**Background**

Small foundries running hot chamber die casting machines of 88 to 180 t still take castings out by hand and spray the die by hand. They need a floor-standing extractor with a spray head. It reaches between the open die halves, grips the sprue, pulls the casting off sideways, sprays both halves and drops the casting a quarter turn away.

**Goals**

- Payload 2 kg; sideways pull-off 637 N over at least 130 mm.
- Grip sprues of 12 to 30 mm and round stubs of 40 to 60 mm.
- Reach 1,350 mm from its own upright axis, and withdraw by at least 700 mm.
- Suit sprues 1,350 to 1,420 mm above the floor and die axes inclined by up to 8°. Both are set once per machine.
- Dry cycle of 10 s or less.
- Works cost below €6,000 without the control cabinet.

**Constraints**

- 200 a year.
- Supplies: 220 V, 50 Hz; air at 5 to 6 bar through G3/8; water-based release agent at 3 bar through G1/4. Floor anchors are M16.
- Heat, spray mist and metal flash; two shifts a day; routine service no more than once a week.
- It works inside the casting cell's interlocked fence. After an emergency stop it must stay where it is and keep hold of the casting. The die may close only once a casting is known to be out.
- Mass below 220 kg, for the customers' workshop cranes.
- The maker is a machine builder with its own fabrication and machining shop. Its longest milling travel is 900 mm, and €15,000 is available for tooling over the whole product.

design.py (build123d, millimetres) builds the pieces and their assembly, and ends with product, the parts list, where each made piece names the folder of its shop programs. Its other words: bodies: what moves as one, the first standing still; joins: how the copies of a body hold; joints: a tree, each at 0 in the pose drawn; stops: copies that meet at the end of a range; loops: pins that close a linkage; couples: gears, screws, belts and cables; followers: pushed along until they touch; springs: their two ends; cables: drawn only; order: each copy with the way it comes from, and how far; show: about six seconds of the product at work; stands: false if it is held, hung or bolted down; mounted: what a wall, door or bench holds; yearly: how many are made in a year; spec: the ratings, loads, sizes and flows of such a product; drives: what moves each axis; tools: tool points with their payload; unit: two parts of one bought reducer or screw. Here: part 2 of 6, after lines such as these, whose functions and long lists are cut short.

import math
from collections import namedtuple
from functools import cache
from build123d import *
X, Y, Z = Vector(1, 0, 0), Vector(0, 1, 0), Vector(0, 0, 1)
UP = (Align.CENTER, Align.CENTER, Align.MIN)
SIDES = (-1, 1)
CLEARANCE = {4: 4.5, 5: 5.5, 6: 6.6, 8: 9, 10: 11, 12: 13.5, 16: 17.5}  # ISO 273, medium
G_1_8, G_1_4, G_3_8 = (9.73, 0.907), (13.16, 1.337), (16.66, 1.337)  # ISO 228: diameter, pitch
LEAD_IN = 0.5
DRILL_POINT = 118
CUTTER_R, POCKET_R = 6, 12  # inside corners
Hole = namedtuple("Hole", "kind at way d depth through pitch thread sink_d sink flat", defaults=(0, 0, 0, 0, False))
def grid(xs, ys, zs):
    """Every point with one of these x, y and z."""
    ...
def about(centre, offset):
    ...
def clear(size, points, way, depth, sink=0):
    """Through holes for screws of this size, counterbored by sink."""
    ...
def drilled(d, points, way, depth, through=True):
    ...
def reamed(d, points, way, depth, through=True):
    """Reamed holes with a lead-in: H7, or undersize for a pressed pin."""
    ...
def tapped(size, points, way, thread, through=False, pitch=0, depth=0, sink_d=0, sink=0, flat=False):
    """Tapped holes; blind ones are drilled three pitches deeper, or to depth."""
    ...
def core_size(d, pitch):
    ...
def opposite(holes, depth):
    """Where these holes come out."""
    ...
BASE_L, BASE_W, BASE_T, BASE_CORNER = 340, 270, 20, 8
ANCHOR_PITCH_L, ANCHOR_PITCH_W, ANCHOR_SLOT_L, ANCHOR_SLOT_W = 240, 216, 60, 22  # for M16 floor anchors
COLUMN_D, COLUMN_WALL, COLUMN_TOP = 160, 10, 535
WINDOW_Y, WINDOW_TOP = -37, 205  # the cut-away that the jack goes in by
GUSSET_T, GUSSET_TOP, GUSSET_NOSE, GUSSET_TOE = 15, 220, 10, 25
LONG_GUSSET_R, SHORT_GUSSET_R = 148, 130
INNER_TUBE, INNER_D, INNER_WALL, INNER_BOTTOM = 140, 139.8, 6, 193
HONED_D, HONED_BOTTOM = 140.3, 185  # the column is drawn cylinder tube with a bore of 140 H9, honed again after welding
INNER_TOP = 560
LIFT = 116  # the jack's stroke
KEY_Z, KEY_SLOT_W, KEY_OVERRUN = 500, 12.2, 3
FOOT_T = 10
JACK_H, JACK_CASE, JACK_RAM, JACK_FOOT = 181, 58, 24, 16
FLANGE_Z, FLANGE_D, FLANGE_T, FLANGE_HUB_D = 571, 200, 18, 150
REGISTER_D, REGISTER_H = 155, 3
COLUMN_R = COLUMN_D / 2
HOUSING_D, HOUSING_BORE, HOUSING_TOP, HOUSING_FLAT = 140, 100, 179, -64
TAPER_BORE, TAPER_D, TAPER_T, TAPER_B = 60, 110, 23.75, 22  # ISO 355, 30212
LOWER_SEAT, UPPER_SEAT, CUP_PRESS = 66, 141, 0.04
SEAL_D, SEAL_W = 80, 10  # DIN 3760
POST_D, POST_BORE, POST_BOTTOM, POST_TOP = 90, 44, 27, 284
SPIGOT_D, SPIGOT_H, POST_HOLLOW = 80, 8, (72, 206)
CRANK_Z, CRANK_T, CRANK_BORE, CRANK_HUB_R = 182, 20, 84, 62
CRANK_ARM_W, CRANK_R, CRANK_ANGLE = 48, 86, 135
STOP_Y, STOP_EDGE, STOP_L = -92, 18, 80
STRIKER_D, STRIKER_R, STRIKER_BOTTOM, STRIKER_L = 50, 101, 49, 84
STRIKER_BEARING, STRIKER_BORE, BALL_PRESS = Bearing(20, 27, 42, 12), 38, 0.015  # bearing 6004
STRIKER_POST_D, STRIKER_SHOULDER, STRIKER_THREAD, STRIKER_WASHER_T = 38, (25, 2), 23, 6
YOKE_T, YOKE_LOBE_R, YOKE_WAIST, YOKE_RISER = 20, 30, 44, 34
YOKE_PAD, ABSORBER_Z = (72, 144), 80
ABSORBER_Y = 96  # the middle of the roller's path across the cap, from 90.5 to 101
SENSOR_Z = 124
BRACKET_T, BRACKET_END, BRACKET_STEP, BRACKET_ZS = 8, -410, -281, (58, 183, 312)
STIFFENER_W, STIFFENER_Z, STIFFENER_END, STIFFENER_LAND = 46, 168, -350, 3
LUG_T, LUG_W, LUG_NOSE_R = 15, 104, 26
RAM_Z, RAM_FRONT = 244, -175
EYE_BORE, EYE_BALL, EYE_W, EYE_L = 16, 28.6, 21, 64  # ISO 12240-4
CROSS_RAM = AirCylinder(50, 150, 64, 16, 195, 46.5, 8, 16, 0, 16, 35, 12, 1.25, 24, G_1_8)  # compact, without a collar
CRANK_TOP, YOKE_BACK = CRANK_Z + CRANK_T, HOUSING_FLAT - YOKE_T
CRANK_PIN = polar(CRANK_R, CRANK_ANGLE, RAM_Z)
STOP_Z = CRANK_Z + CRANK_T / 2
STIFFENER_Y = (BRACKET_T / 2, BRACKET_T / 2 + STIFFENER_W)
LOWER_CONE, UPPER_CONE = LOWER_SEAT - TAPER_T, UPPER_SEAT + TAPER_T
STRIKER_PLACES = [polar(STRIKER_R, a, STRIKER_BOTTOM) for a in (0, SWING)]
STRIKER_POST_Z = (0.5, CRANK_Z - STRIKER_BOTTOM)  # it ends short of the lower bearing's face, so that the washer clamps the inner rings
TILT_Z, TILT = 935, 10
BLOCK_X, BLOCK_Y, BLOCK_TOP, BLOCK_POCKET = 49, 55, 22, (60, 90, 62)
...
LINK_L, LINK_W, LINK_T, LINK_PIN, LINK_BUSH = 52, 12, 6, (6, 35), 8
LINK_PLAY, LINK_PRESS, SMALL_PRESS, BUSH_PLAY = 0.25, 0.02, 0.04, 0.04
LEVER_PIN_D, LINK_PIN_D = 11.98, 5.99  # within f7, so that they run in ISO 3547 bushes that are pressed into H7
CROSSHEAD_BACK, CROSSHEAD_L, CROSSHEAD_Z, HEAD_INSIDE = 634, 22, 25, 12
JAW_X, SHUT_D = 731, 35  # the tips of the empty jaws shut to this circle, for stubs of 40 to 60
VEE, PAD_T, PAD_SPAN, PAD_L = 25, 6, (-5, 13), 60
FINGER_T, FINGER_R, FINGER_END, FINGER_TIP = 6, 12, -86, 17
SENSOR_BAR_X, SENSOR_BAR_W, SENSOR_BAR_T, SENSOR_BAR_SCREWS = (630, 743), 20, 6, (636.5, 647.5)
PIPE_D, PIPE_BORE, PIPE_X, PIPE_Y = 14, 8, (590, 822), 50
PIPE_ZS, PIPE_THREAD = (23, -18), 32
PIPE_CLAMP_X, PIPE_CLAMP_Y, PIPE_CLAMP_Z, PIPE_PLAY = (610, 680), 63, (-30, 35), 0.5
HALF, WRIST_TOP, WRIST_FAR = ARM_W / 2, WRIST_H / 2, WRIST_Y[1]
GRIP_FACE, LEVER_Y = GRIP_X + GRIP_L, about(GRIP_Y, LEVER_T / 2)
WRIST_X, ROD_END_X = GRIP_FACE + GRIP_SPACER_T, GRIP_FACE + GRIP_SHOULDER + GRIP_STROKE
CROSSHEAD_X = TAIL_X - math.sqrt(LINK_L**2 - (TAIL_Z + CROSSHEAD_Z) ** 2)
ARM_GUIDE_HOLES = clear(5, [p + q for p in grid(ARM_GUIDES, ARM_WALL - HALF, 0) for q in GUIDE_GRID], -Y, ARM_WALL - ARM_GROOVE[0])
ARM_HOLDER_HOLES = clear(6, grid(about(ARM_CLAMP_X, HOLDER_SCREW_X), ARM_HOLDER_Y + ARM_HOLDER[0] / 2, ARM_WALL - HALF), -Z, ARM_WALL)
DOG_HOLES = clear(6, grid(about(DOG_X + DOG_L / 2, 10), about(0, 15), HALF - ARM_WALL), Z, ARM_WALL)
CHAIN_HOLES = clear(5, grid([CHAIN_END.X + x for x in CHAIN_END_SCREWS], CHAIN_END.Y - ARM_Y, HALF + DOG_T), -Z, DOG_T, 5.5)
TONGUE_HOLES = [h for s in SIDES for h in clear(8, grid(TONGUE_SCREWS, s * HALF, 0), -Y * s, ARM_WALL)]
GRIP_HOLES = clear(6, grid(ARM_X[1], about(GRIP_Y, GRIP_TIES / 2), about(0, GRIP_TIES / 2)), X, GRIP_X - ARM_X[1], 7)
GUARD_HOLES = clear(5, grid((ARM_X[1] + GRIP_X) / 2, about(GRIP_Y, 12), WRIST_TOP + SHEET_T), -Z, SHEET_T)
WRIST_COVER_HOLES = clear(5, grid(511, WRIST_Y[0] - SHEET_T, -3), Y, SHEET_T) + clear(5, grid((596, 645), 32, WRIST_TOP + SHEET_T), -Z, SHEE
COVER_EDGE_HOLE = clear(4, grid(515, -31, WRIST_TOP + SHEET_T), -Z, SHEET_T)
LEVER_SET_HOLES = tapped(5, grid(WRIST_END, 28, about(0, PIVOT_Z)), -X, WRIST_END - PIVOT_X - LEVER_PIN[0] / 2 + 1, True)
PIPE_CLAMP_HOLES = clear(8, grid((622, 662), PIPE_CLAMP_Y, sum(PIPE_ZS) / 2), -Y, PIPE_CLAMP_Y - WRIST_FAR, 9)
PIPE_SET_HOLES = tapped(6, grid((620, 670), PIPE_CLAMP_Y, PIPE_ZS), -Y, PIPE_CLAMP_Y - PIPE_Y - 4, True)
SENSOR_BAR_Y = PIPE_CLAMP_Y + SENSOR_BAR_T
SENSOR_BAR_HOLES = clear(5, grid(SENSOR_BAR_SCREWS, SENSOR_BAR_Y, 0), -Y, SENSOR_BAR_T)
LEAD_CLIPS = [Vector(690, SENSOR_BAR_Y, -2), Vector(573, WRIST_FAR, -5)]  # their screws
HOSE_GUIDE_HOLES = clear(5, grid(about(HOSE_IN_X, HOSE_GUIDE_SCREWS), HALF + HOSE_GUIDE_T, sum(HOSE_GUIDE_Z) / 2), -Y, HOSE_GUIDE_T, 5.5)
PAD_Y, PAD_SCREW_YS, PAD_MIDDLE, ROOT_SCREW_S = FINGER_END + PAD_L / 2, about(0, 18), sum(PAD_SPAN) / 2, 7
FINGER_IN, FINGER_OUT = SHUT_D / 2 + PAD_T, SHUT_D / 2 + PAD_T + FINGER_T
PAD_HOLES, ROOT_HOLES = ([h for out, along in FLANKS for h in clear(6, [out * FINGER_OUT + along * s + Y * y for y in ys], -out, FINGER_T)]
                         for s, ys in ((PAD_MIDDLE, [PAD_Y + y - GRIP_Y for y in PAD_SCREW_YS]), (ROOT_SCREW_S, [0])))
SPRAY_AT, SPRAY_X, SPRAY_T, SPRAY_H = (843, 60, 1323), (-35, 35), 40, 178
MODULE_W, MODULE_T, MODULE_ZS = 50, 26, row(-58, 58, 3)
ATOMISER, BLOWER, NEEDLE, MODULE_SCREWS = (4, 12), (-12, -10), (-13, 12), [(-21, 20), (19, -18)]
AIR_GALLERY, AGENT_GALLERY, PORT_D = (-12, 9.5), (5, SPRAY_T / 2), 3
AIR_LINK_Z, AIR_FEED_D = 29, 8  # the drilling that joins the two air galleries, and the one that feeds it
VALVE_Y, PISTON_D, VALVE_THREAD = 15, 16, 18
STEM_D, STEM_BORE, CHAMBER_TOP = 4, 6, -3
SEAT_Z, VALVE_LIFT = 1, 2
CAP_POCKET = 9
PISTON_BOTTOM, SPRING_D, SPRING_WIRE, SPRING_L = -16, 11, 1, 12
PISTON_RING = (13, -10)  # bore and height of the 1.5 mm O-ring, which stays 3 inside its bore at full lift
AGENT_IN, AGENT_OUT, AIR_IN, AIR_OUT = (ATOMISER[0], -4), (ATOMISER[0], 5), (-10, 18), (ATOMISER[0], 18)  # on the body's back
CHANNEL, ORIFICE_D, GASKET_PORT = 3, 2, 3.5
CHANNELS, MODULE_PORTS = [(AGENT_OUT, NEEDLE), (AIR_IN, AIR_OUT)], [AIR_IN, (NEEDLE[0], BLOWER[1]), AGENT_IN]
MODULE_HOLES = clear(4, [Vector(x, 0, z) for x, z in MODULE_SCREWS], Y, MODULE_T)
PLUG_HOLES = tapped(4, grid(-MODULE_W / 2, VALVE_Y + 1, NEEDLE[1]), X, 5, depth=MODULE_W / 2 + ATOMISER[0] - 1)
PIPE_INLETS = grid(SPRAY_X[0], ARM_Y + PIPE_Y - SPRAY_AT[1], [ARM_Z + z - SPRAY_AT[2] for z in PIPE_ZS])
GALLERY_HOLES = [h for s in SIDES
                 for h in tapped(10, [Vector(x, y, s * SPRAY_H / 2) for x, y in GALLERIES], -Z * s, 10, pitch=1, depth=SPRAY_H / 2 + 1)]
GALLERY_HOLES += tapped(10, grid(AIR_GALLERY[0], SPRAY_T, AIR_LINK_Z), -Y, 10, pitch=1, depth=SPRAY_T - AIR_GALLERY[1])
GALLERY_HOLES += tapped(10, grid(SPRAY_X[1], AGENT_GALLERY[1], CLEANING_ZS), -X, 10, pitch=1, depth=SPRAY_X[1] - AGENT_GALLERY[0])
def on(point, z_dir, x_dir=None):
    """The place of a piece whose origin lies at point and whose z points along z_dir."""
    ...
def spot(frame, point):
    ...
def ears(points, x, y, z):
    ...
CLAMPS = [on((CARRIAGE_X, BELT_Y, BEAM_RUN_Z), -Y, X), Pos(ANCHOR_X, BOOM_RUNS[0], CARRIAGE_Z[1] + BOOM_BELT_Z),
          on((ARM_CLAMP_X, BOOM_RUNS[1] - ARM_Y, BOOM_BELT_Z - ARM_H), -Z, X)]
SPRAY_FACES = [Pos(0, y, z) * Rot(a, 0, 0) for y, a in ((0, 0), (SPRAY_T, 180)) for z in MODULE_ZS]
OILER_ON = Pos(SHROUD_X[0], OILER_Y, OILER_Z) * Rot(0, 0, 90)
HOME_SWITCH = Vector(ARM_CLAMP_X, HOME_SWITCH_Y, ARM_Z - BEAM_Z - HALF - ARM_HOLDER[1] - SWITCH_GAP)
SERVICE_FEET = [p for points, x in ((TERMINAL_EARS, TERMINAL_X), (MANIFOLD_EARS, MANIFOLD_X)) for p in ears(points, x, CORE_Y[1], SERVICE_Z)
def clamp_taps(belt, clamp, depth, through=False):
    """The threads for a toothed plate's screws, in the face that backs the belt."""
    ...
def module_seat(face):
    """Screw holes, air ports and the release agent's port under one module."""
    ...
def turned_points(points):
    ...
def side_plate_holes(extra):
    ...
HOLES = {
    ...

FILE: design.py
    "Bush housing": [*reamed(BUSH_D, grid(0, -HOUSE_L / 2, 0), Y, HOUSE_L), *tapped(8, HOUSE_FEET, Z, HOUSE_FOOT, True),
                     *tapped(6, grid(0, 0, HOUSE_CROWN), -Z, HOUSE_CROWN - BUSH_D / 2 + 0.5, True)],
    "Cylinder mount": [*CROSS_RAM_HOLES, *drilled(CROSS_RAM.rod + 4, grid(0, MOUNT_Y + MOUNT_T, CROSS_RAM_Z), -Y, MOUNT_T),
                       *tapped(8, opposite(MOUNT_HOLES, SADDLE_T), Z, 18)],
    "Near side plate": side_plate_holes(drilled(SPARE_HOLE_D, grid(SPARE_HOLE_X, -CRADLE_Y, CROSS_ABSORBER_Z), Y, SIDE_T)),
    "Far side plate": side_plate_holes(FLOAT_HOLE),
    "Cradle end plate": [*(h for s in SIDES for h in tapped(8, grid(END_MID, s * CRADLE_IN, [h.at.Z for h in SIDE_SCREW_HOLES[:2]]), -Y * s, 21)),
                         *tapped(8, opposite(ANGLE_BACK_HOLES, ANGLE_T), -X, END_T, True),
                         *tapped(5, [p for p in turned_points(opposite(LID_HOLES, SHEET_T)) if p.X > 0], -Z, 10)],
    "Cross shaft": [h for s in SIDES for h in tapped(10, grid(0, 0, s * (CRADLE_Y + CAP_RECESS)), -Z * s, 25)],
    "Shaft flange": CAP_HOLES,
    "Near lid": LID_HOLES,
    "Far lid": LID_HOLES + drilled(LID_HOSE_D, [Vector(-LID_HOSE[0], -LID_HOSE[1], CRADLE_TOP + SHEET_T)], -Z, SHEET_T),
    "Beam angle": ANGLE_BACK_HOLES + ANGLE_TOP_HOLES,
    "Sole": [*SOLE_HOLES, *tapped(8, [Vector(p.X, p.Y, -SOLE_T) for p in turned_points(opposite(ANGLE_TOP_HOLES, ANGLE_T))], Z, SOLE_T, True),
             *tapped(20, grid(CONDUIT_X, CONDUIT_YS, -SOLE_T), Z, SOLE_T, True, 1.5)],
    "Beam core": [*tapped(5, grid([BEAM_RAIL_X + x for x in RAIL_XS], RAIL_SEAT, BEAM_RAIL_ZS), Y, CORE_IN - RAIL_SEAT, True), *REDUCER_HOLES,
                  *reamed(REDUCER_SPIGOT[0], grid(DRIVE_X, CORE_WEB, BELT_Z), Y, CORE_NEAR),
                  *tapped(8, grid(SWITCH_XS, CORE_WEB, SWITCH_Z), Y, CORE_NEAR, True, 1),
                  *tapped(8, grid(HOME_SWITCH.X, HOME_SWITCH.Y, CORE_H), -Z, CORE_WALL, True, 1),
                  *tapped(8, opposite(SOLE_HOLES, SOLE_T), Z, CORE_FLOOR, True), *tapped(8, opposite(NOSE_HOLES, BEAM_END_T), -X, 21),
                  *tapped(8, opposite(TAIL_HOLES, BEAM_END_T), X, 21),
                  *tapped(6, opposite(TRAY_HOLES, TRAY_T) + opposite(ANCHOR_HOLES, ANCHOR_Z[1] - CORE_H), -Z, 14),
                  *tapped(5, opposite(HOOD_SIDE_HOLES[2:], SHEET_T), -Y, CORE_WALL, True),
                  *tapped(5, SERVICE_FEET, -Y, CORE_WALL, True),
                  *drilled(HAND_HOLE, grid(TERMINAL_X, CORE_Y[1], SERVICE_Z), -Y, CORE_WALL)],
    "Beam nose plate": [*NOSE_HOLES, *TENSION_HOLE, *tapped(6, opposite(BEAM_COVER_HOLES[3:], SHEET_T), Y, 13),
                        *tapped(6, grid(CORE_X[1], BUFFER_Y, BUFFER_Z), X, 11)],
    "Beam tail plate": [*TAIL_HOLES, *drilled(24, grid(BEAM_X[0], CONDUIT_YS[1], HOSE_WAY_Z), X, BEAM_END_T),
                        *tapped(6, opposite(BEAM_COVER_HOLES[:3], SHEET_T), Y, 13), *tapped(5, opposite(HOOD_TOP_HOLES, SHEET_T), -Z, 11),
                        *tapped(5, opposite(HOOD_SIDE_HOLES[:2], SHEET_T), -Y, 11),
                        *tapped(6, grid(CORE_X[0], BUFFER_Y, BUFFER_Z), -X, 12)],
    "Beam cover": BEAM_COVER_HOLES,
    "Motor hood": HOOD_TOP_HOLES + HOOD_SIDE_HOLES + drilled(LID_HOSE_D, grid(HOOD_HOSE[0], CORE_Y[1] + SHEET_T, HOOD_HOSE[1]), -Y, SHEET_T),
    "Chain tray": TRAY_HOLES + CHAIN_END_HOLES,
    "Tension block": [*tapped(IDLER_BEARING.bore, grid(IDLER_X, CORE_IN, BELT_Z), Y, TENSION_Y - CORE_IN, True),
                      *tapped(6, [p + Y * CORE_NEAR for p in TENSION_LOCKS], Y, 14), *tapped(8, grid(TENSION_X[1], *TENSION_SCREW), -X, 24)],
    "Carriage holder": [*clamp_taps(HTD_8M, CLAMPS[0], HOLDER_T, True),
                        *tapped(6, opposite(CARRIAGE_HOLDER_HOLES, CARRIAGE_HOLDER_HOLES[0].depth), Y, 14)],
    "Belt anchor": ANCHOR_HOLES + clamp_taps(HTD_5M, CLAMPS[1], ANCHOR_FACE - ANCHOR_Y[0], True),
    "Belt holder": clamp_taps(HTD_5M, CLAMPS[2], 10) + tapped(6, opposite(ARM_HOLDER_HOLES, ARM_WALL), -Z, 14),
    "Slider": [*SLIDER_HOLES, *CARRIAGE_HOLDER_HOLES, *tapped(8, opposite(CARRIAGE_HOLES, CARRIAGE_T), Y, 16),
               *tapped(8, [p + Z * CARRIAGE_Z[1] for p in opposite(BOOM_FOOT_HOLES, BOOM_FLOOR)], -Z, 15),
               *reamed(8, [p + Z * CARRIAGE_Z[1] for p in BOOM_DOWELS], -Z, 12, False),
               *drilled(10, grid(OIL_CROSS_X, SLIDER_BACK - SLIDER_WEB, BEAM_RAIL_ZS), Y, SLIDER_WEB)],
    "Carriage plate": CARRIAGE_HOLES + tapped(5, grid((-323, -259), CARRIAGE_FACE, 135), Y, CARRIAGE_T, True),
    "Boom core": [*tapped(5, grid([BOOM_RAIL_X + x for x in RAIL_XS], BOOM_SEAT, ARM_H), -Y, BOOM_PAD - RAIL_GROOVE, True), *BOOM_FOOT_HOLES,
                  *reamed(8, BOOM_DOWELS[:1], Z, BOOM_FLOOR),
                  *drilled(15, [Vector(h.at.X, h.at.Y, BOOM_H) for h in BOOM_FOOT_HOLES], -Z, BOOM_WALL),
                  *tapped(6, grid([p.X for p in BOOM_IDLERS], SLIDE_SLOTS, 0), Z, BOOM_FLOOR, True),
                  *tapped(6, opposite(SHROUD_HOLES, SHEET_T), Y, BOOM_BOSS[0], True), *tapped(5, opposite(SHROUD_TOP_HOLES, SHEET_T), -Z, 11),
                  *tapped(6, opposite(BOOM_NOSE_HOLES, BOOM_END_T), -X, 15), *tapped(6, opposite(BOOM_TAIL_HOLES, BOOM_END_T), X, 15),
                  *tapped(6, opposite(STOP_BLOCK_HOLES, STOP_BLOCK_Y - BOOM_Y[1]), -Y, BOOM_BOSS[0], True),
                  *tapped(5, opposite(TUBE_GUIDE_HOLES, TUBE_GUIDE_T), Z, BOOM_FLOOR, True)],
    "Boom nose plate": BOOM_NOSE_HOLES + JACK_HOLES,
    "Boom tail plate": [*BOOM_TAIL_HOLES, *REAR_SLIDE_HOLES, *tapped(6, grid(BOOM_X[0], ARM_BUFFER_Y, ARM_BUFFER_Z), -X, BOOM_END_T, True),
                        *tapped(5, [spot(OILER_ON, p) for p in ears(OILER_EARS, 0, 0, 0)], X, BOOM_END_T, True)],
    "Idler slide": [*tapped(10, grid(0, BOOM_BELT_Y, -SLIDE_STEP), -Z, SLIDE_T - SLIDE_STEP, True),
                    *(h for s in SIDES for h in tapped(6, grid(s * SLIDE_L / 2, (*SLIDE_JACKS, 2 * BOOM_BELT_Y - SLIDE_JACKS[1]), JACK_Z), -X * s, 19))],
    "Belt guard": BELT_GUARD_HOLES,
    "Stop block": STOP_BLOCK_HOLES + tapped(6, grid(STOP_BLOCK_X, ARM_BUFFER_Y, ARM_BUFFER_Z), X, 11),
    "Tube guide": TUBE_GUIDE_HOLES + drilled(OIL_D, grid(OIL_XS, OIL_Y, -TUBE_GUIDE_T), Z, TUBE_GUIDE_T),
    "Boom cover": SHROUD_HOLES + SHROUD_TOP_HOLES + SHELF_HOLES,
    "Hose shelf": SHELF_HOLES,
    "Forearm": [*ARM_GUIDE_HOLES, *drilled(10, [Vector(h.at.X, HALF, h.at.Z) for h in ARM_GUIDE_HOLES], -Y, ARM_WALL),
                *ARM_HOLDER_HOLES, *DOG_HOLES, *TONGUE_HOLES, *tapped(5, opposite(HOSE_GUIDE_HOLES, HOSE_GUIDE_T), -Y, ARM_WALL, True),
                *(a for h in ARM_HOLDER_HOLES + DOG_HOLES for a in drilled(12, [h.at - h.way * (ARM_W - ARM_WALL)], h.way, ARM_WALL))],
    "Hose guide": HOSE_GUIDE_HOLES,
    "Forearm dog": CHAIN_HOLES + tapped(6, opposite(DOG_HOLES, ARM_WALL), Z, DOG_T, True),
    "Wrist plug": [*GRIP_HOLES, *tapped(5, opposite(GUARD_HOLES, SHEET_T), -Z, 9),
                   *(t for h in TONGUE_HOLES for t in tapped(8, opposite([h], HALF - TONGUE_Y[1]), h.way, TONGUE_Y[1] - TONGUE_Y[0], True))],
    "Hose guard": GUARD_HOLES,
    "Cylinder spacer": [*clear(6, opposite(GRIP_HOLES, GRIP_FACE - ARM_X[1]), X, GRIP_SPACER_T),
                        *drilled(GRIP_SPACER_BORE, grid(GRIP_FACE, GRIP_Y, 0), X, GRIP_SPACER_T)],
    "Wrist frame": [*tapped(6, opposite(GRIP_HOLES, WRIST_X - ARM_X[1]), X, 17), *LEVER_SET_HOLES, *tapped(5, LEAD_CLIPS[1:], -Y, 9),
                    *drilled(SLEEVE_D + 1, grid(WRIST_X, GRIP_Y, 0), X, FORK_X[0] - WRIST_X),
                    *reamed(SLEEVE_BUSH[0], grid(FORK_X[0], GRIP_Y, 0), -X, SLEEVE_BUSH[1], False),
                    *reamed(LEVER_PIN[0], grid(PIVOT_X, WRIST_FAR, about(0, PIVOT_Z)), -Y, WRIST_FAR - WRIST_RELIEF_Y),
                    *tapped(5, opposite(WRIST_COVER_HOLES[:1], SHEET_T), Y, WRIST_STRIP[1] - WRIST_Y[0], True),
                    *tapped(5, opposite(WRIST_COVER_HOLES[1:], SHEET_T), -Z, 9), *tapped(4, opposite(COVER_EDGE_HOLE, SHEET_T), -Z, 9),
                    *tapped(8, opposite(PIPE_CLAMP_HOLES, PIPE_CLAMP_Y - WRIST_FAR), -Y, WRIST_FAR - GRIP_Y - FORK_GAPS[0] / 2, True)],
    "Wrist cover": WRIST_COVER_HOLES + COVER_EDGE_HOLE,
    "Crosshead": [*tapped(10, grid(CROSSHEAD_BACK, GRIP_Y, 0), X, CROSSHEAD_L, True),
                  *reamed(LINK_PIN_D - LINK_PRESS, grid(CROSSHEAD_X, LEVER_Y[0], about(0, CROSSHEAD_Z)), Y, LEVER_T)],
    "Link": reamed(LINK_BUSH, grid((0, LINK_L), 0, LINK_T), -Z, LINK_T),
    "Jaw lever": [*reamed(LEVER_BUSH[0], grid(PIVOT_X - JAW_X, -LEVER_T / 2, PIVOT_Z), Y, LEVER_T),
                  *reamed(LINK_PIN_D - LINK_PRESS, grid(TAIL_X - JAW_X, -LEVER_T / 2, TAIL_Z), Y, LEVER_T),
                  *(t for h in ROOT_HOLES for t in tapped(6, opposite([h], FINGER_T), h.way, FINGER_IN - HEAD_INSIDE, True))],
    "Finger": PAD_HOLES + ROOT_HOLES,
    "Jaw pad": [*tapped(6, grid(PAD_MIDDLE, PAD_SCREW_YS[0], PAD_T), -Z, PAD_T, True), *tapped(6, grid(PAD_MIDDLE, PAD_SCREW_YS[1], PAD_T), -Z, 6)],
    "Sensor bracket": [*SENSOR_BAR_HOLES, *tapped(5, LEAD_CLIPS[:1], -Y, SENSOR_BAR_T, True),
                       *tapped(12, grid(JAW_X, SENSOR_BAR_Y, 0), -Y, SENSOR_BAR_T, True, 1)],
    "Pipe clamp": [*PIPE_CLAMP_HOLES, *PIPE_SET_HOLES, *tapped(5, opposite(SENSOR_BAR_HOLES, SENSOR_BAR_T), -Y, 12),
                   *drilled(PIPE_D + PIPE_PLAY, grid(PIPE_CLAMP_X[0], PIPE_Y + PIPE_PLAY / 2, PIPE_ZS), X, PIPE_CLAMP_X[1] - PIPE_CLAMP_X[0])],

    "Spray block": [*GALLERY_HOLES, *tapped(PIPE_D, PIPE_INLETS, X, 15, pitch=1.5, depth=17.5),
                    *drilled(AIR_FEED_D, PIPE_INLETS[:1], X, AIR_GALLERY[0] - SPRAY_X[0], False),
                    *drilled(6, PIPE_INLETS[1:], X, AGENT_GALLERY[0] - SPRAY_X[0], False),
                    *(h for face in SPRAY_FACES for h in module_seat(face))],
    "Nozzle body": [*MODULE_HOLES, *PLUG_HOLES,
                    *tapped(16, grid(ATOMISER[0], 0, ATOMISER[1]), Y, CAP_POCKET - 1.5, pitch=1, depth=CAP_POCKET, flat=True),
                    *tapped(6, grid(ATOMISER[0], CAP_POCKET, ATOMISER[1]), Y, 6.5, depth=10),
                    *drilled(2.5, grid(AIR_OUT[0], MODULE_T, AIR_OUT[1]), -Y, MODULE_T - CAP_POCKET),
                    *tapped(10, grid(BLOWER[0], 0, BLOWER[1]), Y, 9, pitch=1, depth=VALVE_Y + 3),
                    *tapped(6, grid(NEEDLE[0], 0, NEEDLE[1]), Y, 13, depth=VALVE_Y + 3),
                    *drilled(ORIFICE_D, grid(NEEDLE[0], MODULE_T, NEEDLE[1]), -Y, MODULE_T - VALVE_Y - 3),
                    *drilled(PORT_D, [Vector(x, MODULE_T, z) for x, z in (*MODULE_PORTS[1:], AGENT_OUT)], -Y, MODULE_T - VALVE_Y - 1, False),
                    *tapped(VALVE_THREAD, grid(ATOMISER[0], VALVE_Y, -MODULE_W / 2), Z, 7, pitch=1, depth=8.5, flat=True),
                    *reamed(PISTON_D, grid(ATOMISER[0], VALVE_Y, -MODULE_W / 2 + 8.5), Z, CHAMBER_TOP + MODULE_W / 2 - 8.5, False),
                    Hole("drill", Vector(ATOMISER[0], VALVE_Y, CHAMBER_TOP), Z, STEM_BORE, SEAT_Z - CHAMBER_TOP, False, flat=True),
                    *drilled(PORT_D, grid(ATOMISER[0], VALVE_Y, SEAT_Z), Z, AGENT_OUT[1] + 1 - SEAT_Z, False)],
}


# ---------------------------------------------------------------- features
def block(xs, ys, zs, mode=Mode.ADD):
    """A box between these limits."""
    with Locations((sum(xs) / 2, sum(ys) / 2, sum(zs) / 2)):
        Box(*(abs(b - a) for a, b in (xs, ys, zs)), mode=mode)


def rod(d, at, way, length, mode=Mode.ADD):
    with Locations(on(Vector(at), way)):
        Cylinder(d / 2, length, align=UP, mode=mode)


def panel(us, vs, radius=0, mode=Mode.ADD):
    """A rectangle between these limits, in the sketch in hand."""
    with Locations((sum(us) / 2, sum(vs) / 2)):
        if radius:
            RectangleRounded(abs(us[1] - us[0]), abs(vs[1] - vs[0]), radius, mode=mode)
        else:
            Rectangle(abs(us[1] - us[0]), abs(vs[1] - vs[0]), mode=mode)


def outline(*corners, mode=Mode.ADD):
    """A polygon in the sketch in hand, whichever way its corners run."""
    area = sum(a[0] * b[1] - b[0] * a[1] for a, b in zip(corners, corners[1:] + corners[:1]))
    Polygon(*(corners if area > 0 else corners[::-1]), align=None, mode=mode)


def across_y(y):
    """The sketch plane (x, z) at this y; it faces -y."""
    return Plane.XZ.offset(-y)


def hexagon(across_flats, start, end, mode=Mode.ADD):
    with BuildSketch(Plane.XY.offset(start)) as flats:
        RegularPolygon(across_flats / 2, 6, major_radius=False)
    extrude(flats.sketch, amount=end - start, mode=mode)


def stepped(start, *steps, edge=LEAD_IN, inside=False):
    """The line (radius, z) of a turned face that runs from start through (diameter, end) steps, its outer corners chamfered."""
    sign, line = 1 if inside else -1, []
    for k, (d, end) in enumerate(steps):
        falls = [sign * (steps[n][0] - d) / 2 if 0 <= n < len(steps) else edge for n in (k - 1, k + 1)]
        first, last = (min(edge, max(fall, 0)) if d else 0 for fall in falls)
        line += [(d / 2 + sign * first, start), (d / 2, start + first), (d / 2, end - last), (d / 2 + sign * last, end)]
        start = end
    return [p for k, p in enumerate(line) if k == 0 or math.dist(p, line[k - 1]) > 0.001]


def bored(start, *steps, edge=LEAD_IN):
    return stepped(start, *steps, edge=edge, inside=True)


def turn(outer, inner=None, mode=Mode.ADD):
    """Revolves the section between two lines (radius, z) about z."""
    corners = [*outer, *(inner or [(0, outer[0][1]), (0, outer[-1][1])])[::-1]]
    with BuildSketch(Plane.XZ) as section:
        outline(*(p for k, p in enumerate(corners) if math.dist(p, corners[k - 1]) > 0.001))
    revolve(section.sketch, Axis.Z, mode=mode)


def bent(plane, corners, inside, t):
    """The section of a sheet that lies to the left of these corners, bent to this inside radius."""
    right = [Vector(c) for c in corners]
    normals = [Z.cross(b - a).normalized() for a, b in zip(right, right[1:])]
    meeting = list(zip(normals[:1] + normals, normals + normals[-1:]))
    left = [p + (a + b) * t / (1 + a.dot(b)) for p, (a, b) in zip(right, meeting)]
    with BuildSketch(plane) as section:
        outline(*((p.X, p.Y) for p in right + left[::-1]))
        for p, q, (a, b) in list(zip(right, left, meeting))[1:-1]:
            for corner, radius in zip((q, p) if a.cross(b).Z > 0 else (p, q), (inside, inside + t)):
                fillet(section.vertices().sort_by_distance(corner)[0], radius)
    return section.sketch


@cache
def hole_shape(kind, d, depth, through, pitch, thread, sink_d, sink, flat):
    """What a hole takes away; it runs along z."""
    r = d / 2
    wall = [(sink_d / 2, 0), (sink_d / 2, sink), (r, sink)] if sink else [(r + LEAD_IN, 0), (r, LEAD_IN)] if kind == "fit" else [(r, 0)]
    if kind == "tap" and not through:
        wall += [(r, thread), (core_size(d, pitch) / 2, thread)]
        r = core_size(d, pitch) / 2
    point = 0 if through or flat else r / math.tan(math.radians(DRILL_POINT / 2))
    with BuildPart() as shape:
        turn([*wall, (r, depth), (0, depth + point)])
    return shape.part


def drill(name):
    """Sinks the holes of this piece."""
    add([on(h.at, h.way) * hole_shape(h.kind, *h[3:]) for h in HOLES[name]], mode=Mode.SUBTRACT)


# ---------------------------------------------------------------- turned sections: outer line, inner line
INNER_BORE, PIN_L, SHAFT_END = INNER_TUBE - 2 * INNER_WALL, 2 * CHEEK_OUT + 0.1, CRADLE_Y + CAP_RECESS
FLANGE_SPIGOT, FLANGE_RECESS = 3, 14
NUT_THREAD_TOP, RELIEF = 44, 1.5
CAP_SHANK = 6
STRIKER_SEAT, STRIKER_JOURNAL = STRIKER_BEARING.d - BALL_PRESS, STRIKER_BEARING.bore - 0.02
AXLE_L, LONG_SPACER_L = about(CORE_IN - BELT_Y, HTD_8M.pulley_w / 2)[::-1]
AXLE_SPACERS = {"Beam idler spacer": HTD_8M.pulley_w - 2 * IDLER_BEARING.w, "Middle spacer": HTD_5M.pulley_w - 2 * IDLER_BEARING.w,
                "Short spacer": IDLER_LIFT}
AIR_CAP_D, AIR_CAP_H, AIR_CAP_KNURL = 18, 16, (4, 15)  # it is knurled between these heights
TIP_HEX, BLOWER_D, BLOWER_H, BLOWER_HEX = 8, 18, 14, 20
NEEDLE_KNOB, NEEDLE_OUT = 10, 16
VALVE_HEX = 20
TIP_BORE_END, BLOWER_BORE_END, NEEDLE_THREAD = CAP_POCKET + 10.5, 5, 8
AIR_CAP_HOLE, BLOWER_HOLE = 2.5, 1.2  # from 5 bar, these leave about 2 bar of air in the head
TIP_HOLE = 0.8  # wide open, the six tips pass 35 ml/s and leave 1.5 bar of the agent's 3 on the pistons
NEEDLE_TIP, NEEDLE_TAPER = VALVE_Y + 3, (1.5, 2.5, 4)  # drawn wide open; three turns shut it
PISTON_TOP, RING_GROOVE = PISTON_BOTTOM + 10, (2, 1.3)
SPRING_SEAT, VALVE_STOP, MODULE_BOTTOM = PISTON_BOTTOM - SPRING_L, PISTON_BOTTOM - VALVE_LIFT, -MODULE_W / 2


def ring_land(d, z, end):
    """Steps of a land of this diameter, up to end, with an O-ring's groove at z."""
    return (d - 0.05, z - RING_GROOVE[0] / 2), (d - 2 * RING_GROOVE[1], z + RING_GROOVE[0] / 2), (d - 0.05, end)


def spacer(d, bore_d, length):
    return stepped(0, (d, length), edge=0), bored(0, (bore_d, length), edge=0)


SECTIONS = {
    "Column flange": (stepped(COLUMN_TOP - FLANGE_Z, (FLANGE_HUB_D, -FLANGE_T), (FLANGE_D, 0), (REGISTER_D, REGISTER_H), edge=1),
                      bored(COLUMN_TOP - FLANGE_Z, (INNER_D + 0.5, INNER_TOP - FLANGE_Z), (INNER_BORE, REGISTER_H), edge=1)),
    "Housing flange": (stepped(0, (FLANGE_D, FLANGE_T), (TAPER_D - 0.15, FLANGE_T + FLANGE_SPIGOT), edge=1),
                       bored(0, (REGISTER_D + 0.1, REGISTER_H + 0.5), (HOUSING_BORE, FLANGE_RECESS), (0, FLANGE_T + FLANGE_SPIGOT), edge=1)),
    "Swivel housing": (stepped(FLANGE_T, (HOUSING_D, HOUSING_TOP)),
                       bored(FLANGE_T, (TAPER_D - CUP_PRESS, LOWER_SEAT), (HOUSING_BORE, UPPER_SEAT), (TAPER_D - CUP_PRESS, HOUSING_TOP), edge=1)),
    "Post": (stepped(POST_BOTTOM, (TAPER_BORE, NUT_THREAD_TOP), (TAPER_BORE - 3, NUT_THREAD_TOP + 4), (TAPER_BORE, UPPER_CONE),
                     (SEAL_D - 0.03, CRANK_Z), (CRANK_BORE - 0.4, CRANK_TOP), (POST_D, POST_TOP), (SPIGOT_D - 0.1, POST_TOP + SPIGOT_H), edge=1),
             bored(POST_BOTTOM, (POST_BORE, POST_HOLLOW[1]), (POST_HOLLOW[0], POST_TOP + SPIGOT_H), edge=0)),
    "Striker": (stepped(0, (STRIKER_D, STRIKER_L), edge=1),
                bored(0, (STRIKER_SEAT, STRIKER_BEARING.w), (STRIKER_BORE, STRIKER_L - STRIKER_BEARING.w), (STRIKER_SEAT, STRIKER_L))),
    "Striker post": (stepped(STRIKER_POST_Z[0], (STRIKER_JOURNAL, STRIKER_L), (STRIKER_SHOULDER[0], STRIKER_L + STRIKER_SHOULDER[1]),
                             (STRIKER_POST_D, STRIKER_POST_Z[1])), None),
    "Striker spacer": spacer(STRIKER_SHOULDER[0], STRIKER_BEARING.bore + 0.5, STRIKER_L - 2 * STRIKER_BEARING.w),
    "Striker washer": spacer(STRIKER_SHOULDER[0], CLEARANCE[12], STRIKER_WASHER_T),
    "Crank spacer": (stepped(0, (28, RAM_Z - EYE_W / 2 - CRANK_TOP)), [(8.25, 0), (8.25, RAM_Z - EYE_W / 2 - CRANK_TOP)]),
    "Pivot pin": (stepped(-PIN_L / 2, (PIVOT_D - 0.04, PIN_L / 2), edge=1), None),
    "Cross shaft": (stepped(-SHAFT_END, (SHAFT_D - 0.01, SHAFT_END)), None),
    "Shaft flange": (stepped(0, (CAP_D, CAP_T), (CAP_BOSS_D, CAP_T + CAP_BOSS_H)),
                     bored(0, (SHAFT_D + 0.5, CAP_RECESS), (CLEARANCE[10], CAP_T + CAP_BOSS_H), edge=0)),
    "Beam axle": (stepped(-AXLE_THREAD, (IDLER_BEARING.bore - 0.02, AXLE_L), (SPACER_D, AXLE_L + 0.3),
                          (AXLE_HEX / math.cos(math.pi / 6), AXLE_L + AXLE_HEAD), edge=0.3), None),
    "Long spacer": (stepped(0, (SPACER_FOOT_D, LONG_SPACER_L - IDLER_LIFT), (SPACER_D, LONG_SPACER_L), edge=0),
                    bored(0, (IDLER_BEARING.bore + 0.2, LONG_SPACER_L), edge=0)),
    **{name: spacer(SPACER_D, IDLER_BEARING.bore + 0.2, length) for name, length in AXLE_SPACERS.items()},
    "Push sleeve": (stepped(0, (SLEEVE_D - 0.04, CROSSHEAD_BACK - ROD_END_X)), bored(0, (10.2, CROSSHEAD_BACK - ROD_END_X), edge=0)),
    "Spray pipe": (stepped(0, (PIPE_D, PIPE_X[1] - PIPE_X[0])), bored(0, (PIPE_BORE, PIPE_X[1] - PIPE_X[0]), edge=0)),
    "Air cap": (stepped(-CAP_SHANK, (16, -RELIEF), (14.6, 0), (AIR_CAP_D, AIR_CAP_H)),
                bored(-CAP_SHANK, (12, AIR_CAP_H - 2), (AIR_CAP_HOLE, AIR_CAP_H), edge=0)),
    "Liquid tip": (stepped(-5, (6, -RELIEF), (4.6, 0), (TIP_HEX / math.cos(math.pi / 6), CAP_POCKET + 5), (4, CAP_POCKET + AIR_CAP_H - 4),
                           (2, CAP_POCKET + AIR_CAP_H), edge=0.3),
                   [(1.25, -5), (1.25, TIP_BORE_END), (TIP_HOLE / 2, TIP_BORE_END + 0.5), (TIP_HOLE / 2, CAP_POCKET + AIR_CAP_H)]),
    "Blow nozzle": (stepped(-7, (10, -RELIEF), (8.6, 0), (BLOWER_HEX / math.cos(math.pi / 6), 4), (BLOWER_D, BLOWER_H)),
                    [(PORT_D / 2, -7), (PORT_D / 2, BLOWER_BORE_END),
                     *bored(BLOWER_BORE_END + 0.55, (BLOWER_HOLE, BLOWER_H - 6), (10, BLOWER_H), edge=0)]),
    "Needle": ([(NEEDLE_TAPER[0] / 2, -NEEDLE_TIP), (NEEDLE_TAPER[1] / 2, NEEDLE_TAPER[2] - NEEDLE_TIP), (NEEDLE_TAPER[1] / 2, -NEEDLE_THREAD),
                *stepped(-NEEDLE_THREAD, (6, NEEDLE_OUT - 6 - RELIEF), (4.6, NEEDLE_OUT - 6), (NEEDLE_KNOB, NEEDLE_OUT))], None),
    "Valve cap": (stepped(SPRING_SEAT - 3, (VALVE_HEX / math.cos(math.pi / 6), MODULE_BOTTOM), (VALVE_THREAD - 1.4, MODULE_BOTTOM + RELIEF),
                          (VALVE_THREAD, MODULE_BOTTOM + 5.5), (PISTON_D - 0.5, VALVE_STOP)),
                  bored(SPRING_SEAT - 3, (1.5, SPRING_SEAT), (SPRING_D + 0.5, VALVE_STOP), edge=0)),
    "Valve piston": ([*stepped(PISTON_BOTTOM, *ring_land(PISTON_D, PISTON_RING[1], PISTON_TOP), (STEM_D, SEAT_Z), edge=0)[:-1],
                      (STEM_D / 2, SEAT_Z - 0.5), (PORT_D / 2 - 0.5, SEAT_Z + 0.5)], None),
}
HOLES["Pivot pin"] = [h for s in SIDES for h in tapped(16, grid(0, 0, s * PIN_L / 2), -Z * s, 31)]
HOLES["Striker post"] = [h for z, way in zip(STRIKER_POST_Z, (Z, -Z)) for h in tapped(12, grid(0, 0, z), way, STRIKER_THREAD)]
HOLES["Spray pipe"] = tapped(G_1_8[0], grid(0, 0, 0), Z, 8, pitch=G_1_8[1], depth=11)


def turned_piece(name, across_flats=0):
    with BuildPart() as piece:
        turn(*SECTIONS[name])
        if across_flats:
            hexagon(across_flats, SECTIONS[name][0][0][1], SECTIONS[name][0][-1][1], Mode.INTERSECT)
        if name in HOLES:
            drill(name)
    return piece.part


# ---------------------------------------------------------------- stand
def make_base_plate():
    with BuildPart() as plate:
        with BuildSketch():
            RectangleRounded(BASE_L, BASE_W, BASE_CORNER)
            with GridLocations(ANCHOR_PITCH_L, ANCHOR_PITCH_W, 2, 2):
                SlotOverall(ANCHOR_SLOT_L, ANCHOR_SLOT_W, mode=Mode.SUBTRACT)
        extrude(amount=BASE_T)
    return plate.part


def make_outer_column():
    with BuildPart() as column:
        with BuildSketch(Plane.XY.offset(BASE_T)):
            Circle(COLUMN_R)
            Circle(COLUMN_R - COLUMN_WALL, mode=Mode.SUBTRACT)
        extrude(amount=COLUMN_TOP - BASE_T)
        rod(HONED_D, (0, 0, HONED_BOTTOM), Z, COLUMN_TOP - HONED_BOTTOM, Mode.SUBTRACT)
        block(about(0, COLUMN_R), (-COLUMN_R, WINDOW_Y), (BASE_T, WINDOW_TOP), Mode.SUBTRACT)
        drill("Outer column")
    return column.part


def gusset(reach):
    with BuildPart() as plate:
        with BuildSketch(Plane.XZ):
            outline((COLUMN_R, BASE_T), (reach, BASE_T), (reach, BASE_T + GUSSET_TOE), (COLUMN_R + GUSSET_NOSE, GUSSET_TOP), (COLUMN_R, GUSSET_TOP))
        extrude(amount=GUSSET_T / 2, both=True)
    return plate.part


def make_long_gusset():
    return gusset(LONG_GUSSET_R)


def make_short_gusset():
    return gusset(SHORT_GUSSET_R)


def make_inner_column():
    with BuildPart() as column:
        with BuildSketch(Plane.XY.offset(INNER_BOTTOM)):
            Circle(INNER_D / 2)
            Circle(INNER_BORE / 2, mode=Mode.SUBTRACT)
        extrude(amount=INNER_TOP - INNER_BOTTOM)
        with BuildSketch(across_y(0)):  # the key screw's slot
            with Locations((0, KEY_Z - LIFT / 2)):
                SlotCenterToCenter(LIFT + 2 * KEY_OVERRUN, KEY_SLOT_W, rotation=90)
        extrude(amount=-INNER_D, mode=Mode.SUBTRACT)
    return column.part


def make_column_foot():
    with BuildPart() as foot:
        rod(INNER_BORE - 0.4, (0, 0, BASE_T + JACK_H), Z, FOOT_T)
    return foot.part


def make_column_flange():
    return turned_piece("Column flange")


# ---------------------------------------------------------------- swivel
def make_housing_flange():
    return turned_piece("Housing flange")


def make_swivel_housing():
    with BuildPart() as housing:
        turn(*SECTIONS["Swivel housing"])
        block((-HOUSING_D, HOUSING_FLAT), about(0, HOUSING_D), (0, HOUSING_TOP), Mode.SUBTRACT)  # seat of the yoke
        drill("Swivel housing")
    return housing.part


def make_post():
    return turned_piece("Post")


def make_crank():
    with BuildPart() as crank:
        with BuildSketch(Plane.XY.offset(CRANK_Z)):
            Circle(CRANK_HUB_R)
            for tip in (*STRIKER_PLACES, CRANK_PIN):
                SlotCenterPoint((tip.X / 2, tip.Y / 2), (tip.X, tip.Y), CRANK_ARM_W)
            Circle(CRANK_BORE / 2, mode=Mode.SUBTRACT)
        extrude(amount=CRANK_T)
        drill("Crank")
    return crank.part


def make_striker():
    return turned_piece("Striker")


def make_striker_post():
    return turned_piece("Striker post")


def make_striker_spacer():
    return turned_piece("Striker spacer")


def make_striker_washer():
    return turned_piece("Striker washer")


def make_crank_spacer():
    return turned_piece("Crank spacer")


def make_yoke():
    near, pad, top = -STRIKER_R - YOKE_RISER / 2, YOKE_PAD[0] / 2, STOP_Z + STOP_EDGE
    far, ledge = STIFFENER_Y[1] + STIFFENER_LAND, STIFFENER_Z + BRACKET_T + STIFFENER_LAND
    with BuildPart() as yoke:
        with BuildSketch(Plane.YZ.offset(YOKE_BACK)) as shape:
            outline((near, ABSORBER_Z), (pad, ABSORBER_Z), (pad, YOKE_PAD[1]), (far, ledge - BRACKET_T - 2 * STIFFENER_LAND), (far, ledge),
                    (-YOKE_WAIST / 2, ledge), (STOP_Y + STOP_EDGE, top), (near, top))  # carries the rib and the stop screw
            fillet(shape.vertices().group_by(Axis.Y)[-1], STOP_EDGE)
            panel(about(0, ABSORBER_Y), about(ABSORBER_Z, YOKE_WAIST / 2))
            with Locations(*((y, ABSORBER_Z) for y in about(0, ABSORBER_Y))):
                Circle(YOKE_LOBE_R)
            for y in about(0, STRIKER_R):
                SlotCenterPoint((y, (ABSORBER_Z + SENSOR_Z) / 2), (y, SENSOR_Z), YOKE_RISER)
        extrude(amount=YOKE_T)
        drill("Yoke")
    return yoke.part


def make_swivel_bracket():
    bottom, step, top = BRACKET_ZS
    with BuildPart() as bracket:
        with BuildSketch(across_y(0)):
            panel((BRACKET_END, YOKE_BACK), (bottom, step))
            panel((BRACKET_END, BRACKET_STEP), (step, top))
        extrude(amount=BRACKET_T / 2, both=True)
        drill("Swivel bracket")
    return bracket.part


def make_bracket_rib():
    with BuildPart() as rib:
        with BuildSketch(Plane.XY.offset(STIFFENER_Z)) as shape:
            panel((STIFFENER_END, YOKE_BACK), STIFFENER_Y)
            chamfer(shape.vertices().group_by(Axis.X)[0].sort_by(Axis.Y)[-1], STIFFENER_W - BRACKET_T)
        extrude(amount=BRACKET_T)
    return rib.part


def make_trunnion_lug():
    root, tip = BRACKET_T / 2, CRANK_PIN.Y + LUG_NOSE_R
    with BuildPart() as lug:
        with BuildSketch() as shape:
            outline((-LUG_W / 2, root), (LUG_W / 2, root), (LUG_W / 2, root + 28), (16, tip), (-16, tip), (-LUG_W / 2, root + 28))
            fillet(shape.vertices().group_by(Axis.Y)[-1], LUG_NOSE_R)
        extrude(amount=LUG_T)
        drill("Trunnion lug")
    return lug.part


# ---------------------------------------------------------------- tilt head
def make_tilt_block():
    with BuildPart() as head:
        block(about(0, BLOCK_X), about(0, BLOCK_Y), (BLOCK_BOTTOM, BLOCK_TOP))
        chamfer(head.edges().filter_by(Axis.Y).group_by(Axis.Z)[-1], BLOCK_LEAD_IN)
        with BuildSketch(Plane.XY.offset(BLOCK_TOP)):  # lightening pocket
            RectangleRounded(*BLOCK_POCKET[:2], POCKET_R)
        extrude(amount=-BLOCK_POCKET[2], mode=Mode.SUBTRACT)
        rod(SPIGOT_D, (0, 0, BLOCK_BOTTOM), Z, SPIGOT_H + 0.5, Mode.SUBTRACT)
        rod(BLOCK_HOLLOW[0], (0, 0, BLOCK_BOTTOM), Z, BLOCK_HOLLOW[1], Mode.SUBTRACT)
        drill("Tilt block")
    return head.part


def make_pivot_pin():
    return turned_piece("Pivot pin")


def make_cheek():
    radius, middle = math.hypot(LOCK_Y, LOCK_Z), math.degrees(math.atan2(LOCK_Y, -LOCK_Z))
    half = TILT - math.degrees((LOCK_SLOT_W - 16.2) / 2 / radius)
    with BuildPart() as cheek:
        with BuildSketch(Plane.YZ.offset(CHEEK_IN - FACING)):
            side = [(CHEEK_Y, SADDLE_Z), (CHEEK_Y, BLOCK_BOTTOM + CHEEK_CHAMFER[1]), (CHEEK_Y - CHEEK_CHAMFER[0], BLOCK_BOTTOM)]
            outline(*side, *((-y, z) for y, z in side[::-1]))
            for angle in about(270, middle):  # the lock screws end the tilt in these slots
                SlotArc(Edge.make_circle(radius, start_angle=angle - half, end_angle=angle + half), LOCK_SLOT_W, mode=Mode.SUBTRACT)
        extrude(amount=CHEEK_T + FACING)
        with BuildSketch(Plane.XY.offset(BLOCK_BOTTOM)):
            with Locations((CHEEK_IN - CHEEK_SEAT[1], 0)):
                SlotCenterToCenter(2 * CHEEK_SEAT[0], 2 * CHEEK_SEAT[1], rotation=90)
        extrude(amount=SADDLE_Z - BLOCK_BOTTOM, mode=Mode.SUBTRACT)
        drill("Cheek")
    return cheek.part


def make_cheek_rib():
    with BuildPart() as rib:
        with BuildSketch(Plane.XZ):
            outline((0, 0), (RIB_LEG, 0), (RIB_LEG, -RIB_LAND), (RIB_LAND, -RIB_LEG), (0, -RIB_LEG))
        extrude(amount=RIB_T / 2, both=True)
    return rib.part


def make_saddle():
    with BuildPart() as saddle:
        with BuildSketch(Plane.XY.offset(SADDLE_Z)):
            Rectangle(2 * SADDLE_X, 2 * SADDLE_Y)
            with GridLocations(2 * SHAFT_X, 1, 2, 1):  # lightening windows
                RectangleRounded(*SADDLE_WINDOW[:2], POCKET_R, mode=Mode.SUBTRACT)
            RectangleRounded(SADDLE_WINDOW[2], 2 * BLOCK_Y + 16, POCKET_R, mode=Mode.SUBTRACT)
        extrude(amount=SADDLE_T)
        for s in SIDES:  # the housings' seats, with shoulders that set the shafts' spacing
            block((s * SEAT_X, s * SADDLE_X), about(0, SADDLE_Y), (SADDLE_TOP - SADDLE_SEAT, SADDLE_TOP), Mode.SUBTRACT)
        drill("Saddle")
    return saddle.part


def bush_housing_section(stock=0):
    with BuildSketch() as section:
        panel(about(0, HOUSE_W / 2 + stock), (HOUSE_SEAT - stock, HOUSE_SEAT + HOUSE_FOOT))
        panel(about(0, HOUSE_CROWN), (HOUSE_SEAT, HOUSE_CROWN))
        chamfer(section.vertices().group_by(Axis.Y)[-1], HOUSE_CHAMFER)
    return section.sketch


def make_bush_housing():
    with BuildPart() as housing:
        extrude(Plane.XZ * bush_housing_section(), amount=HOUSE_L / 2, both=True)
        drill("Bush housing")
    return housing.part


def make_cylinder_mount():
    with BuildPart() as mount:
        with BuildSketch(across_y(MOUNT_Y)) as shape:
            panel(about(0, MOUNT_W / 2), (SADDLE_TOP, MOUNT_TOP))
            chamfer(shape.vertices().group_by(Axis.Y)[-1], 8)
        extrude(amount=-MOUNT_T)
        drill("Cylinder mount")
    return mount.part


# ---------------------------------------------------------------- cradle
def side_plate(name):
    with BuildPart() as plate:
        block(about(0, CRADLE_X), (-CRADLE_Y, -CRADLE_IN), (SIDE_BOTTOM, CRADLE_TOP))
        drill(name)
    return plate.part


def make_near_side_plate():
    return side_plate("Near side plate")


def make_far_side_plate():
    return side_plate("Far side plate")


def make_cradle_end_plate():
    with BuildPart() as plate:
        block(about(END_MID, END_T / 2), about(0, CRADLE_IN), (END_BOTTOM, CRADLE_TOP))
        with BuildSketch(Plane.YZ.offset(CRADLE_X - END_T)):
            for s in SIDES:
                panel([s * y for y in END_POCKET_Y], END_POCKET_Z, POCKET_R)
        extrude(amount=END_POCKET_T, mode=Mode.SUBTRACT)
        drill("Cradle end plate")
    return plate.part


def make_cross_shaft():
    return turned_piece("Cross shaft")


def make_shaft_flange():
    return turned_piece("Shaft flange")


def lid(name):
    with BuildPart() as sheet:
        block(about(0, CRADLE_X), (-CRADLE_Y, -LID_Y), (CRADLE_TOP, CRADLE_TOP + SHEET_T))
        drill(name)
    return sheet.part


def make_near_lid():
    return lid("Near lid")


def make_far_lid():
    return lid("Far lid")


def make_beam_angle():
    with BuildPart() as angle:
        with BuildSketch(Plane.XZ):
            panel((CRADLE_X, CRADLE_X + ANGLE_L), (CRADLE_TOP - ANGLE_T, CRADLE_TOP))
            panel((CRADLE_X, CRADLE_X + ANGLE_T), (CRADLE_TOP - ANGLE_H, CRADLE_TOP))
        extrude(amount=ANGLE_Y, both=True)
        drill("Beam angle")
    return angle.part


def make_angle_web():
    length, height, land = ANGLE_L - ANGLE_T, ANGLE_H - ANGLE_T, 3
    with BuildPart() as web:
        with BuildSketch(Plane.XZ):
            outline((0, 0), (length, 0), (length, -land), (land, -height), (0, -height))
        extrude(amount=WEB_T / 2, both=True)
    return web.part


# ---------------------------------------------------------------- beam
def make_sole():
    with BuildPart() as sole:
        with BuildSketch():
            panel((SOLE_TAIL, CORE_X[1] + 14), (GUARD_Y, SOLE_Y))
            for xs in SOLE_WINDOWS:  # lightening windows
                panel(xs, about(0, SOLE_WINDOW_W / 2), POCKET_R, Mode.SUBTRACT)
        extrude(amount=-SOLE_T)
        drill("Sole")
    return sole.part


def beam_core_section():
    """Extruded box with bosses for the screws and a lip over the guides."""
    near, far = CORE_Y
    with BuildSketch() as section:
        panel(CORE_Y, (0, CORE_H))
        panel((CORE_IN, far - CORE_WALL), (CORE_FLOOR, CORE_H - CORE_WALL), mode=Mode.SUBTRACT)
        panel((near, CORE_WEB), CORE_RECESS, mode=Mode.SUBTRACT)
        panel((near, near + GUARD_T), (CORE_H, GUARD_TOP))
        panel((GUARD_Y, near), (GUARD_TOP - GUARD_T, GUARD_TOP))
        for z in CORE_CORNERS[1]:
            panel((far - CORE_BOSS, far), about(z, CORE_BOSS / 2))
    return section.sketch


def make_beam_core():
    with BuildPart() as core:
        extrude(Plane.YZ.offset(CORE_X[0]) * beam_core_section(), amount=CORE_X[1] - CORE_X[0])
        for z in BEAM_RAIL_ZS:
            block(CORE_X, (CORE_Y[0], RAIL_SEAT), [z + side for side in GROOVE_SPAN], Mode.SUBTRACT)
        with BuildSketch(across_y(CORE_Y[1])):  # the reducer goes in here
            panel((CORE_X[0] - 2 * CUTTER_R, DRIVE_X + DRIVE_NOTCH / 2 + 2), about(BELT_Z, DRIVE_NOTCH / 2), CUTTER_R)
        extrude(amount=CORE_WALL, mode=Mode.SUBTRACT)
        with BuildSketch(across_y(CORE_WEB)):
            for x, z, width in TENSION_SLOTS:
                with Locations((x, z)):
                    SlotCenterToCenter(2 * TAKE_UP, width)
        extrude(amount=-CORE_NEAR, mode=Mode.SUBTRACT)
        drill("Beam core")
    return core.part


def make_beam_nose_plate():
    with BuildPart() as plate:
        block((CORE_X[1], BEAM_X[1]), (BEAM_IN, CORE_Y[1]), (0, BEAM_H))
        drill("Beam nose plate")
    return plate.part


def make_beam_tail_plate():
    with BuildPart() as plate:
        with BuildSketch(Plane.YZ.offset(BEAM_X[0])) as shape:
            panel((BEAM_IN, CORE_Y[1]), (0, CORE_H))
            chamfer(shape.vertices().group_by(Axis.Y)[-1], 2)
            panel((MOTOR_Y - MOTOR_NOTCH / 2, CORE_Y[1] + MOTOR_NOTCH), about(BELT_Z, MOTOR_NOTCH / 2), 3, Mode.SUBTRACT)
        extrude(amount=BEAM_END_T)
        drill("Beam tail plate")
    return plate.part


def make_beam_cover():
    lip, fold = BEAM_FACE + BEAM_LIP, SHEET_R + SHEET_T
    with BuildPart() as cover:
        extrude(bent(Plane.YZ.offset(CORE_X[0] + 1), [(lip, BEAM_H), (BEAM_FACE, BEAM_H), (BEAM_FACE, 0), (lip, 0)], SHEET_R, SHEET_T),
                amount=CORE_X[1] - CORE_X[0] - 2, dir=X)
        block(BEAM_X, (BEAM_FACE, BEAM_IN), (fold, BEAM_H - fold))  # the ends lie on the end plates
        drill("Beam cover")
    return cover.part


def make_motor_hood():
    top, far, fold, seam = CORE_H + SHEET_T, CORE_Y[1] + SHEET_T, SHEET_R + SHEET_T, BEAM_X[0] - 0.5
    flat = (BEAM_FACE + fold, far - fold)
    with BuildPart() as hood:
        extrude(bent(Plane.YZ.offset(HOOD_END + fold), [(far, HOOD_BOTTOM), (far, top), (BEAM_FACE, top), (BEAM_FACE, HOOD_BOTTOM)], SHEET_R,
                     SHEET_T), amount=seam - HOOD_END - fold, dir=X)
        extrude(bent(across_y(flat[0]), [(CORE_X[0], top), (HOOD_END, top), (HOOD_END, HOOD_BOTTOM)], SHEET_R, SHEET_T),
                amount=flat[1] - flat[0], dir=Y)
        block((seam, HOOD_TAB), (CORE_Y[1], far), (12, CORE_H - 12))  # covers the reducer
        with BuildSketch(across_y(BEAM_FACE)):
            with Locations(*((VENT_X, z) for z in VENT_ZS)):
                SlotOverall(VENT_L, VENT_W)
        extrude(amount=-SHEET_T, mode=Mode.SUBTRACT)
        drill("Motor hood")
    return hood.part


def make_chain_tray():
    root, riser, edge = TRAY_Y
    deck = TRAY_DECK - TRAY_T
    with BuildPart() as tray:
        extrude(bent(Plane.YZ.offset(TRAY_X[0]), [(root, CORE_H), (riser, CORE_H), (riser, deck), (edge, deck)], TRAY_T, TRAY_T),
                amount=TRAY_X[1] - TRAY_X[0], dir=X)
        drill("Chain tray")
    return tray.part


def make_tension_block():
    with BuildPart() as tensioner:
        block(TENSION_X, (CORE_IN, TENSION_Y), TENSION_Z)
        drill("Tension block")
    return tensioner.part


def make_beam_axle():
    return turned_piece("Beam axle", AXLE_HEX)


def make_long_spacer():
    return turned_piece("Long spacer")


def make_beam_idler_spacer():
    return turned_piece("Beam idler spacer")


def make_middle_spacer():
    return turned_piece("Middle spacer")

def make_short_spacer():
    return turned_piece("Short spacer")
